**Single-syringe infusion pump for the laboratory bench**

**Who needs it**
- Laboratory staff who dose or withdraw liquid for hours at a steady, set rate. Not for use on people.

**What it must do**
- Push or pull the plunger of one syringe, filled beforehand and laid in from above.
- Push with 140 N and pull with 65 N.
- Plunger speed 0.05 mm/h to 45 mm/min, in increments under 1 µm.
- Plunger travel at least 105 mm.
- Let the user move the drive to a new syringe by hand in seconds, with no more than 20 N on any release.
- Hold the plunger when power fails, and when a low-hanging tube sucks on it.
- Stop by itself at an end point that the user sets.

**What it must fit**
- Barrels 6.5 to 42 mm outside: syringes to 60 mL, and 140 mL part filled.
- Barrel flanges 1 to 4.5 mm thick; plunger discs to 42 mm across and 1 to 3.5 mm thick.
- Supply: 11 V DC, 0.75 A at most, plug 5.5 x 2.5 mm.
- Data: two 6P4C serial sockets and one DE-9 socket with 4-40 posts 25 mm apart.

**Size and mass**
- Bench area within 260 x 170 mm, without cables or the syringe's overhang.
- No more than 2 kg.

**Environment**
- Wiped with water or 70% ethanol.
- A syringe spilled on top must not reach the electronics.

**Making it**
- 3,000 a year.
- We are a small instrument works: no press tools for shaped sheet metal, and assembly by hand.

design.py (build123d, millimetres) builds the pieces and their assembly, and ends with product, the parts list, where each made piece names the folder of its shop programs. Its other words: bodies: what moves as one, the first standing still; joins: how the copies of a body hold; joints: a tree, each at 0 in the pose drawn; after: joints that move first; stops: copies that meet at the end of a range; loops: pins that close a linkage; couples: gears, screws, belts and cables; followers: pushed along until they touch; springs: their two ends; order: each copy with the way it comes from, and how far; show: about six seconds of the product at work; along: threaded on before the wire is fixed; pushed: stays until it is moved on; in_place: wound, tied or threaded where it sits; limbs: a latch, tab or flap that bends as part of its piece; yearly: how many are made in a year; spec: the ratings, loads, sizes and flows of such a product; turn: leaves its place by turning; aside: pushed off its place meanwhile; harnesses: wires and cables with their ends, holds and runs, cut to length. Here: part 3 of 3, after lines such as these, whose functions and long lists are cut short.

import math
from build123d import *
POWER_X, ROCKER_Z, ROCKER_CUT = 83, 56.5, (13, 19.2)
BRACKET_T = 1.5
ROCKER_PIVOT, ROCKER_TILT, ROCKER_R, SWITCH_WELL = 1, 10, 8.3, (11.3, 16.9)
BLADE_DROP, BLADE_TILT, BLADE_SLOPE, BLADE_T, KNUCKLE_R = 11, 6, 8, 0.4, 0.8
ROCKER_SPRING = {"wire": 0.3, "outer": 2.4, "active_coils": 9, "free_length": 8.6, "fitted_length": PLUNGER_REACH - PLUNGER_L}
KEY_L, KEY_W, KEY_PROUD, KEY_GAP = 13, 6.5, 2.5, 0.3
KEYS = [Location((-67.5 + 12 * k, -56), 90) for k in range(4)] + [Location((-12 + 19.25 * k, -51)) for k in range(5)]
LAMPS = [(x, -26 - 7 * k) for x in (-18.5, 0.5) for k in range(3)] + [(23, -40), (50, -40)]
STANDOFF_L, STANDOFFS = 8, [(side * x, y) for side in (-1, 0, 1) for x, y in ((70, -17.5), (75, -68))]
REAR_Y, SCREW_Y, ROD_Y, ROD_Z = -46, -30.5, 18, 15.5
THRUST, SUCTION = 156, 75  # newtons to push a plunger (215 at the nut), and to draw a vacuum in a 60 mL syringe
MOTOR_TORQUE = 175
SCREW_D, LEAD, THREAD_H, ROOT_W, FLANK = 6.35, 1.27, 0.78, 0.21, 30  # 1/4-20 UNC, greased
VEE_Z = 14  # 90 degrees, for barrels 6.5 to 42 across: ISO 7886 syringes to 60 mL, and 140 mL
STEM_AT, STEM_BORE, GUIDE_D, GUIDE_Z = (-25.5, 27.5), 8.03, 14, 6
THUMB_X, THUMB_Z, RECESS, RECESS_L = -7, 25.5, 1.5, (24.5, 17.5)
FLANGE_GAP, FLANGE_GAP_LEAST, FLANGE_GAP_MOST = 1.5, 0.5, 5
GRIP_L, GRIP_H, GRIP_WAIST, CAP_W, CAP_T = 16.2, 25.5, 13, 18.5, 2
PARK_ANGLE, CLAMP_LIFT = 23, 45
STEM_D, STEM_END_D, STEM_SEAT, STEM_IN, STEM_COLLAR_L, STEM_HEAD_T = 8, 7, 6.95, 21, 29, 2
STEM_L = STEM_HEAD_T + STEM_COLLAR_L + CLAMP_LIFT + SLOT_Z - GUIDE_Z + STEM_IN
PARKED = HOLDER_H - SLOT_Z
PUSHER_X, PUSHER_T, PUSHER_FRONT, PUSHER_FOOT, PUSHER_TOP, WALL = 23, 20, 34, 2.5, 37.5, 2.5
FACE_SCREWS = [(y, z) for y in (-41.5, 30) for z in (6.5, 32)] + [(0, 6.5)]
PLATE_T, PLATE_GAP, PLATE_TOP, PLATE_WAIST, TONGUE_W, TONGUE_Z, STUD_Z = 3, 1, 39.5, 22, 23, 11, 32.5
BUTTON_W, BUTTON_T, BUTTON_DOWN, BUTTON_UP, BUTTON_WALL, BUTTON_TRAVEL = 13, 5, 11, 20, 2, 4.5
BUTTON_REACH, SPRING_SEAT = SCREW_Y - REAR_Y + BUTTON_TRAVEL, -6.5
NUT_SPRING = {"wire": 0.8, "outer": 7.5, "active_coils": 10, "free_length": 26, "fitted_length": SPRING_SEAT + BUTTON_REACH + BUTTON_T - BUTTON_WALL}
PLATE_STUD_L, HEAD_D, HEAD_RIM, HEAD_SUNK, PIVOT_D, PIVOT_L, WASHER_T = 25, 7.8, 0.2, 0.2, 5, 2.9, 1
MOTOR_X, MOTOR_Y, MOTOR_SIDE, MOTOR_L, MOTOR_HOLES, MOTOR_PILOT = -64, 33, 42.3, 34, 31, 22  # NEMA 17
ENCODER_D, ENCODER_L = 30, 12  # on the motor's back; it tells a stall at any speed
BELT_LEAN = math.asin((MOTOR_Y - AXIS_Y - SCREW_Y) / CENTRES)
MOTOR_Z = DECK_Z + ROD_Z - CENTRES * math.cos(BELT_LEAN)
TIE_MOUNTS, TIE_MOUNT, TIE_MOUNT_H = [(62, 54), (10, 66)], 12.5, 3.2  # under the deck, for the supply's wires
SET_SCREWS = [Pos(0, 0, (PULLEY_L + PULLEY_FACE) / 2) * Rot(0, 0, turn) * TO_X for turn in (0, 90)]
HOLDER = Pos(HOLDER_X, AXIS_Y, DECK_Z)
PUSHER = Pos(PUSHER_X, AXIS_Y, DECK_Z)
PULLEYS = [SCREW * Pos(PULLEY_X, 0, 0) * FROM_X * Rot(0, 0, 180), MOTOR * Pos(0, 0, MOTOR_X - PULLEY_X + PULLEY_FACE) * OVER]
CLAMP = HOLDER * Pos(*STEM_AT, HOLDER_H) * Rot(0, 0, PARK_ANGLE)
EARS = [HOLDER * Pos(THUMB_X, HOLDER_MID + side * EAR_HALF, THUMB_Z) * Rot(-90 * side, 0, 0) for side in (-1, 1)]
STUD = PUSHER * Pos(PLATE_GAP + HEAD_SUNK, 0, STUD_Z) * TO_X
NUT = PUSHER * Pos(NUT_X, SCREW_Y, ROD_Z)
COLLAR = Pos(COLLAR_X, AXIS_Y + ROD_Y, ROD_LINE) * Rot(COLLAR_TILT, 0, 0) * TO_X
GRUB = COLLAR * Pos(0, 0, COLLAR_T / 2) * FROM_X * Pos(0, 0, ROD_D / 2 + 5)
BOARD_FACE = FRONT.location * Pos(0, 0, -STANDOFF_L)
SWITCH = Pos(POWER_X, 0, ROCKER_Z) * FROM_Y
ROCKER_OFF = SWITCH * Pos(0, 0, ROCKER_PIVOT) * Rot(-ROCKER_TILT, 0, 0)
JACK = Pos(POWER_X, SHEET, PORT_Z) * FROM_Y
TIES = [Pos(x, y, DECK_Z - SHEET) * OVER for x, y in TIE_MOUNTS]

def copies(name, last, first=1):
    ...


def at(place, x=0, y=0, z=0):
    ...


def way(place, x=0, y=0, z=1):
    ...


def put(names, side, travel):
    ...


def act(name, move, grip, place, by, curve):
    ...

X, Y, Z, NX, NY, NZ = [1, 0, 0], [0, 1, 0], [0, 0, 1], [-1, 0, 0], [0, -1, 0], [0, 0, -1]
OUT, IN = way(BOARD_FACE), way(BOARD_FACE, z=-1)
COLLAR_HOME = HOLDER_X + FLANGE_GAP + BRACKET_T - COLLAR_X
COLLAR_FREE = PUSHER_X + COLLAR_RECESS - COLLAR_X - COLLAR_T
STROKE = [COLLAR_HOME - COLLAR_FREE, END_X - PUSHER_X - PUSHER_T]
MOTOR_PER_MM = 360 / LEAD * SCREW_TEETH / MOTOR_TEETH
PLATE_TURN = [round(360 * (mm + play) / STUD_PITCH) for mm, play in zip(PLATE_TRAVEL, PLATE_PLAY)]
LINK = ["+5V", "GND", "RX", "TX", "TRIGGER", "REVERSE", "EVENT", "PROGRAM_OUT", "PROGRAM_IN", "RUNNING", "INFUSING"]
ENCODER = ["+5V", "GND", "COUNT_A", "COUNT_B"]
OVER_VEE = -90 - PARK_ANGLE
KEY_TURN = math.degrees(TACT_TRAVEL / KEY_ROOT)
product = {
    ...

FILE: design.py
    "stops": [
        {"joint": "pusher", "at": STROKE[0], "between": ["Pusher-1", "Stop collar-1"]},  # with the collar set against the bracket
        {"joint": "pusher", "at": STROKE[1], "between": ["Pusher-1", "End plate-1"]},
        {"joint": "button", "at": 0, "between": ["Half nut-1", "Lead screw-1"]},
        {"joint": "button", "at": BUTTON_TRAVEL, "between": ["Release button-1", "Pusher-1"]},
        {"joint": "bracket", "at": FLANGE_GAP_LEAST - FLANGE_GAP, "between": ["Flange bracket-1", "Holder-1"]},
        {"joint": "bracket", "at": FLANGE_GAP_MOST - FLANGE_GAP, "between": ["Flange bracket-1", "Thumbscrew-1"]},
        {"joint": "collar", "at": COLLAR_HOME, "between": ["Stop collar-1", "Flange bracket-1"]},
        {"joint": "collar", "at": COLLAR_FREE, "between": ["Stop collar-1", "Pusher-1"]},
        *[{"joint": "rocker", "at": end, "between": ["Rocker-1", "Power switch-1"]} for end in (0, 2 * ROCKER_TILT)],
        *[{"joint": "blade", "at": end, "between": ["Contact blade-1", "Power switch-1"]} for end in (0, 2 * BLADE_TILT)],
    ],
    "couples": [
        {"follows": "screw", "drive": "motor", "between": ["Screw pulley-1", "Motor pulley-1"], "belt": "Belt-1"},
        {"follows": "pusher", "drive": "screw", "ratio": -LEAD / 360, "between": ["Half nut-1", "Lead screw-1"]},  # only while the button is out; pressed, the pusher slides free
    ],
    "followers": [{"joint": "plate", "between": ["Anti-siphon plate-1", "Plate stud-1", "Plate washer-1"], "pushed": True},
                  {"joint": "blade", "between": ["Contact blade-1", "Rocker-1"], "pushed": True},  # a free blade tips ahead of the sleeve, under the plunger
                  {"joint": "rocker plunger", "between": ["Rocker plunger-1", "Contact blade-1"], "toward": -1},
                  *[{"joint": f"plunger {k}", "between": [f"Key plunger-{k}", f"key {k}"], "toward": -1} for k in range(1, len(KEYS) + 1)]],
    "springs": [
        {"copy": "Clamp spring-1", "from": ["clamp", at(CLAMP, z=STEM_IN - STEM_L + STEM_HEAD_T)], "to": ["frame", at(HOLDER, *STEM_AT, GUIDE_Z)]},
        {"copy": "Nut spring-1", "from": ["button", at(NUT, y=SPRING_SEAT - NUT_SPRING["fitted_length"])], "to": ["pusher", at(NUT, y=SPRING_SEAT)]},
        {"copy": "Rocker spring-1", "from": ["rocker", at(ROCKER_OFF)], "to": ["rocker plunger", at(ROCKER_OFF, z=-ROCKER_SPRING["fitted_length"])]},
    ],
    "order": [
        {"put": ["Cover-1"]},
        put(copies("Standoff", 6), IN, 15),  # these and the case's clinch nuts go into the bare sheet, before its coat
        put("Overlay-1", OUT, 20), put(copies("Tie mount", len(TIES)), NZ, 10),
        put("Keypad-1", IN, 15),
        {"group": "controller", "steps": [
            {"put": ["Control board-1"]},
            put("Display pad-1", OUT, 10), put(["Display-1", *copies("Lamp", len(LAMPS))], OUT, 15),
            *[put([f"Key switch-{k}", f"Key plunger-{k}"], OUT, 10) for k in range(1, len(KEYS) + 1)]]},
        {"put": ["@controller"], "path": [[20 * v for v in IN], [0, 0, -70]]},
        put(copies("Board screw", 6), IN, 12),
        {"group": "plate", "steps": [{"put": ["Anti-siphon plate-1"]}, put("Plate stud-1", NX, 30), put("Plate washer-1", X, 30), put("Plate nut-1", X, 30)]},
        {"group": "pusher", "steps": [
            {"put": ["Pusher-1"]},
            put(["Long insert-1", "Slide bush-1", "Steady bush-1"], NX, 25), put("Slide bush-2", X, 10),
            put("Nut spring-1", NY, 20), put("Release button-1", NY, 30), put("Half nut-1", NZ, 30), put("Nut pin-1", NX, 20),
            put("@plate", NX, 35),
            put("Plate knob-1", X, 12),
            put("Face plate-1", NX, 10),
            put(copies("Face screw", len(FACE_SCREWS)), NX, 15)]},
        {"group": "collar", "steps": [{"put": ["Stop collar-1"]}, put("Collar screw-1", way(GRUB), 10)]},
        {"group": "end", "steps": [{"put": ["End plate-1"]}, put(copies("Insert", 6, 5), NZ, 12), put("End bush-1", NX, 12)]},
        {"group": "pulley", "steps": [
            {"put": ["Screw pulley-1"]},
            put("Pulley screw-2", way(PULLEYS[0] * SET_SCREWS[1]), 10),  # tightened after the lock nut, with the screw turned a quarter
            {"put": ["Belt-1"], "in_place": "threaded"}]},  # the endless belt is slipped over the loose pulley
        {"group": "screw", "steps": [{"put": ["Lead screw-1"]}, put(["Thrust bearing-1", "Shaft washer-1"], NX, 40)]},
        {"group": "drive", "steps": [
            {"put": ["Holder-1"]},
            put(copies("Insert", 4), NZ, 12), put("Insert-7", NY, 12), put("Insert-8", Y, 12), put("Grommet-1", NY, 10),
            put("Thrust bush-1", X, 20), put("Thrust bush-2", NX, 40),
            put("Clamp spring-1", NZ, 15), put("Stem-1", NZ, 90), put("Clamp-1", Z, 30),
            put("@screw", X, 50), put(["Thrust bearing-2", "Shaft washer-2"], NX, 35),
            {**put("@pulley", NZ, 30), "aside": {name: [22, 0, 0] for name in ("Lead screw-1", "Thrust bearing-1", "Shaft washer-1")}},
            put("Lock nut-1", NX, 20), put("Pulley screw-1", NZ, 20), put("Hole plug-1", NX, 15),
            put(copies("Guide rod", 2), X, 20),
            put("Flange bracket-1", X, 180),
            put("Thumbscrew-1", NY, 15), put("Thumbscrew-2", Y, 15),
            put("@collar", X, 100), put("@pusher", X, 90),  # with its button pressed
            put("@end", X, 15), put("Gasket-1", NZ, 90)]},
        put("@drive", Z, 85),
        put(copies("Seal washer", 2), NZ, 20),
        put(["Deck screw-2", "Deck screw-4", "Deck screw-5", "Deck screw-6"], NZ, 20),
        put("Motor mount-1", NZ, 80), put(["Deck screw-1", "Deck screw-3"], NZ, 12),
        {"put": ["Motor pulley-1"], "path": [[0, -29 * math.sin(BELT_LEAN), 29 * math.cos(BELT_LEAN)], [-15, 0, 0], [0, 0, -70]]},  # into the belt's loop
        {"put": ["Motor-1", "Motor shaft-1"], "path": [[27, 0, 0], [0, 0, -80]]},
        put(copies("Motor screw", 4), NX, 12),  # with the motor drawn down in its slots
        put("Pulley screw-3", NZ, 12), put("Pulley screw-4", way(PULLEYS[1] * SET_SCREWS[1]), 12),
        {"group": "ports", "steps": [
            {"put": ["Port board-1"]},
            put("Serial jacks-1", Z, 10), put(["D socket-1", "D shell-1", "D insert-1"], Z, 10),
            put(copies("Board angle", 2), Z, 10), put(copies("Angle screw", 2), NZ, 10)]},
        {"put": ["@ports"], "path": [[0, 10, 0], [0, 0, -35]]},
        put(copies("Port screw", 2), NY, 10), put(copies("Jack post", 2), NY, 10),
        put("DC jack-1", Y, 15), put("Jack nut-1", NY, 15),
        put(["Power switch-1", "Rocker-1", "Rocker spring-1", "Rocker plunger-1", "Contact blade-1"], NY, 25),
        {"group": "base", "steps": [
            {"put": ["Base-1"]},
            put(copies("Clinch nut", 3), X, 10), put(copies("Clinch nut", 6, 4), NX, 10), put(copies("Clinch nut", 10, 7), Z, 10),
            put(copies("Foot", 4), NZ, 10), put(copies("Foot screw", 4), NZ, 15)]},
        put("@base", NZ, 80),
        put(copies("Case screw", 3), NX, 12), put(copies("Case screw", 6, 4), X, 12),
        put("Hex key-1", NY, 60),
    ],
    "harnesses": [
        {"name": "Power", "after": "Power switch-1",
         "ends": {"jack": {"on": "DC jack-1", "by": "solder", "at": at(JACK, z=-12), "out": Y, "row": X, "pitch": 6},
                  "switch": {"on": "Power switch-1", "by": "spade 4.8", "at": at(SWITCH, 0, -3.5, -16), "out": Y, "row": Z, "pitch": 7},
                  "board": {"board": "Control board-1", "ref": "J1"}},
         "holds": {"fork": {"at": [POWER_X, 42, 60], "along": [-0.6, 0.6, 0.5]},
                   **{f"tie {k}": {"tie": f"Tie mount-{k}", "at": at(place, z=TIE_MOUNT_H + 1.7), "along": NX} for k, place in enumerate(TIES, 1)}},
         "runs": [{"via": ["jack", 52, "fork"], "cover": "shrink"}, ["switch", 18, "fork"], {"via": ["fork", 30, "tie 1", 60, "tie 2", 52, "board"], "cover": "twisted"}],
         "wires": [["SUPPLY", "jack.1", "switch.1", "AWG22 red", 0.75], ["VIN", "switch.2", "board.1", "AWG22 red", 0.75], ["GND", "jack.2", "board.2", "AWG22 black", 0.75]]},
        {"name": "Motor", "after": "Pulley screw-4",
         "ends": {"motor": {"on": "Motor-1", "by": "lead", "at": [MOTOR_X + MOTOR_L - 5, MOTOR_Y + MOTOR_SIDE / 2, MOTOR_Z], "out": Y, "row": Z, "pitch": 1.5},
                  "board": {"board": "Control board-1", "ref": "J2"}},
         "runs": [{"via": ["motor", 65, "board"], "cover": "twisted"}],
         "wires": [[net, f"motor.{k}", f"board.{k}", f"AWG26 {colour}", 0.9] for k, (net, colour) in enumerate((("B2", "blue"), ("B1", "red"), ("A1", "black"), ("A2", "green")), 1)]},
        {"name": "Encoder", "after": "Pulley screw-4",
         "ends": {"motor": {"on": "Motor-1", "by": "lead", "at": [MOTOR_X + MOTOR_L + ENCODER_L / 2, MOTOR_Y + ENCODER_D / 2, MOTOR_Z], "out": Y, "row": X, "pitch": 1.5},
                  "board": {"board": "Control board-1", "ref": "J5"}},
         "runs": [{"via": ["motor", 80, "board"], "cover": "twisted"}],
         "wires": [[net, f"motor.{k}", f"board.{k}", f"AWG28 {colour}", 0.03] for k, (net, colour) in enumerate(zip(ENCODER, ("red", "black", "white", "yellow")), 1)]},
        {"name": "Ports", "after": "Jack post-1",
         "ends": {"ports": {"board": "Port board-1", "ref": "J1"}, "board": {"board": "Control board-1", "ref": "J3"}},
         "runs": [{"via": ["ports", 120, "board"], "cover": "ties"}],
         "wires": [[net, f"ports.{k}", f"board.{k}", "AWG28 " + {"+5V": "red", "GND": "black"}.get(net, "grey"), 0.05] for k, net in enumerate(LINK, 1)]},
    ],
    "spec": {
        "size": [230, 154, None], "grams": 1630, "volts": 11, "watts": 8.25,
        "meets": ["water", "ethanol"],  # it is wiped with these; the sample stays in the syringe
        "work": [{"drive": "motor", "by": "motor", "out": "pusher", "travel": 110, "newtons": THRUST, "rated": MOTOR_TORQUE}],
        "loads": [{"on": "Anti-siphon plate-1", "newtons": THRUST, "way": X, "at": at(PUSHER, PLATE_GAP, 0, 23.5)},  # the upper rim of a 1 mL plunger's disc
                  {"on": "Holder-1", "newtons": THRUST, "way": NX, "at": at(HOLDER, 0, 0, VEE_Z - 1)},
                  {"on": "Face plate-1", "newtons": SUCTION, "way": NX, "at": at(PUSHER, 0, 0, VEE_Z - 1)},
                  {"on": "Flange bracket-1", "newtons": SUCTION, "way": X, "at": at(HOLDER, FLANGE_GAP, -16, THUMB_Z)}],
        "acts": [
            act("switch on", "rocker", "Rocker-1", at(ROCKER_OFF, 0, -7.5, 2.7), ["Rocker spring-1", ["Rocker plunger-1", "Contact blade-1"]], [[0, 3.2], [8, 2.4], [12, -0.4], [19.5, -0.9], [20, 3]]),
            act("key press", "key 9", "Keypad-1", at(BOARD_FACE * KEYS[-1], z=STANDOFF_L + KEY_PROUD), ["the switch's own dome"], [[0, 0], [0.6 * KEY_TURN, 2], [0.8 * KEY_TURN, 1.3], [KEY_TURN, 3]]),
            act("loosen the bracket's thumbscrew", "rear knob", "Thumbscrew-1", at(EARS[0], z=7.5), [["Thumbscrew-1", "Flange bracket-1"]], [[0, 350], [60, 20], [180, 3]]),
            act("push the bracket onto the barrel's flange", "bracket", "Flange bracket-1", at(HOLDER, FLANGE_GAP + BRACKET_T, -25, 27), [["Flange bracket-1", "Holder-1"]], [[FLANGE_GAP_MOST - FLANGE_GAP, 0.02], [0, 0.02]]),
            act("press the release button", "button", "Release button-1", at(NUT, 0, -BUTTON_REACH - BUTTON_T, 4), ["Nut spring-1"], [[0, 12], [BUTTON_TRAVEL, 18]]),
            act("slide the released pusher back", "pusher", "Pusher-1", at(PUSHER, PUSHER_T / 2, -ROD_Y, PUSHER_TOP - 5), [["Slide bush-1", "Guide rod-1"], "grease"], [[0, 1.5], [5, 1], [40, 1]]),
            {"act": "lay the syringe in", "mate": "syringe", "hold": "Holder-1", "by": ["its weight"], "curve": [[0, 0.8], [40, 0.8]], "source": "worked"},
            act("lift the barrel clamp", "clamp.slide", "Clamp-1", at(CLAMP, z=GRIP_H / 2), ["Clamp spring-1"], [[0, 12], [CLAMP_LIFT - PARKED, 19.3]]),
            act("turn the clamp over the barrel", "clamp.turn", "Clamp-1", at(CLAMP, z=GRIP_H / 2), [["Clamp-1", "Holder-1"], "Clamp spring-1"], [[0, 33], [-96, 33], [-103, 0], [OVER_VEE, 0]]),
            act("close the anti-siphon plate", "plate knob", "Plate knob-1", at(STUD, z=PLATE_STUD_L), [["Plate stud-1", "Long insert-1"], ["Anti-siphon plate-1", "Face plate-1"]],
                [[PLATE_TURN[1], 3], [PLATE_TURN[0] + 30, 3], [PLATE_TURN[0], 200]]),
            act("loosen the stop collar with the key", "collar screw", "Collar screw-1", at(GRUB), [["Collar screw-1", "Guide rod-2"]], [[0, 2500], [15, 20], [180, 5]]),
            act("slide the stop collar", "collar", "Stop collar-1", at(COLLAR, z=1), [["Stop collar-1", "Guide rod-2"]], [[0, 0.01], [COLLAR_HOME, 0.01]]),
        ],
    },
    "show": [
        {"move": {"rocker": 2 * ROCKER_TILT}, "seconds": 0.4},
        {"light": True, "seconds": 0.3},
        {"move": {"clamp.slide": CLAMP_LIFT - PARKED}, "seconds": 0.6},
        {"move": {"clamp.turn": OVER_VEE}, "seconds": 0.6},
        {"move": {"clamp.slide": -5}, "seconds": 0.5},
        {"move": {"collar screw": 180, "collar": COLLAR_HOME}, "seconds": 0.8},
        {"move": {"key 9": KEY_TURN, "collar screw": 0}, "seconds": 0.3},
        {"move": {"motor": round(60 * MOTOR_PER_MM)}, "seconds": 3, "steady": True},
    ],
}
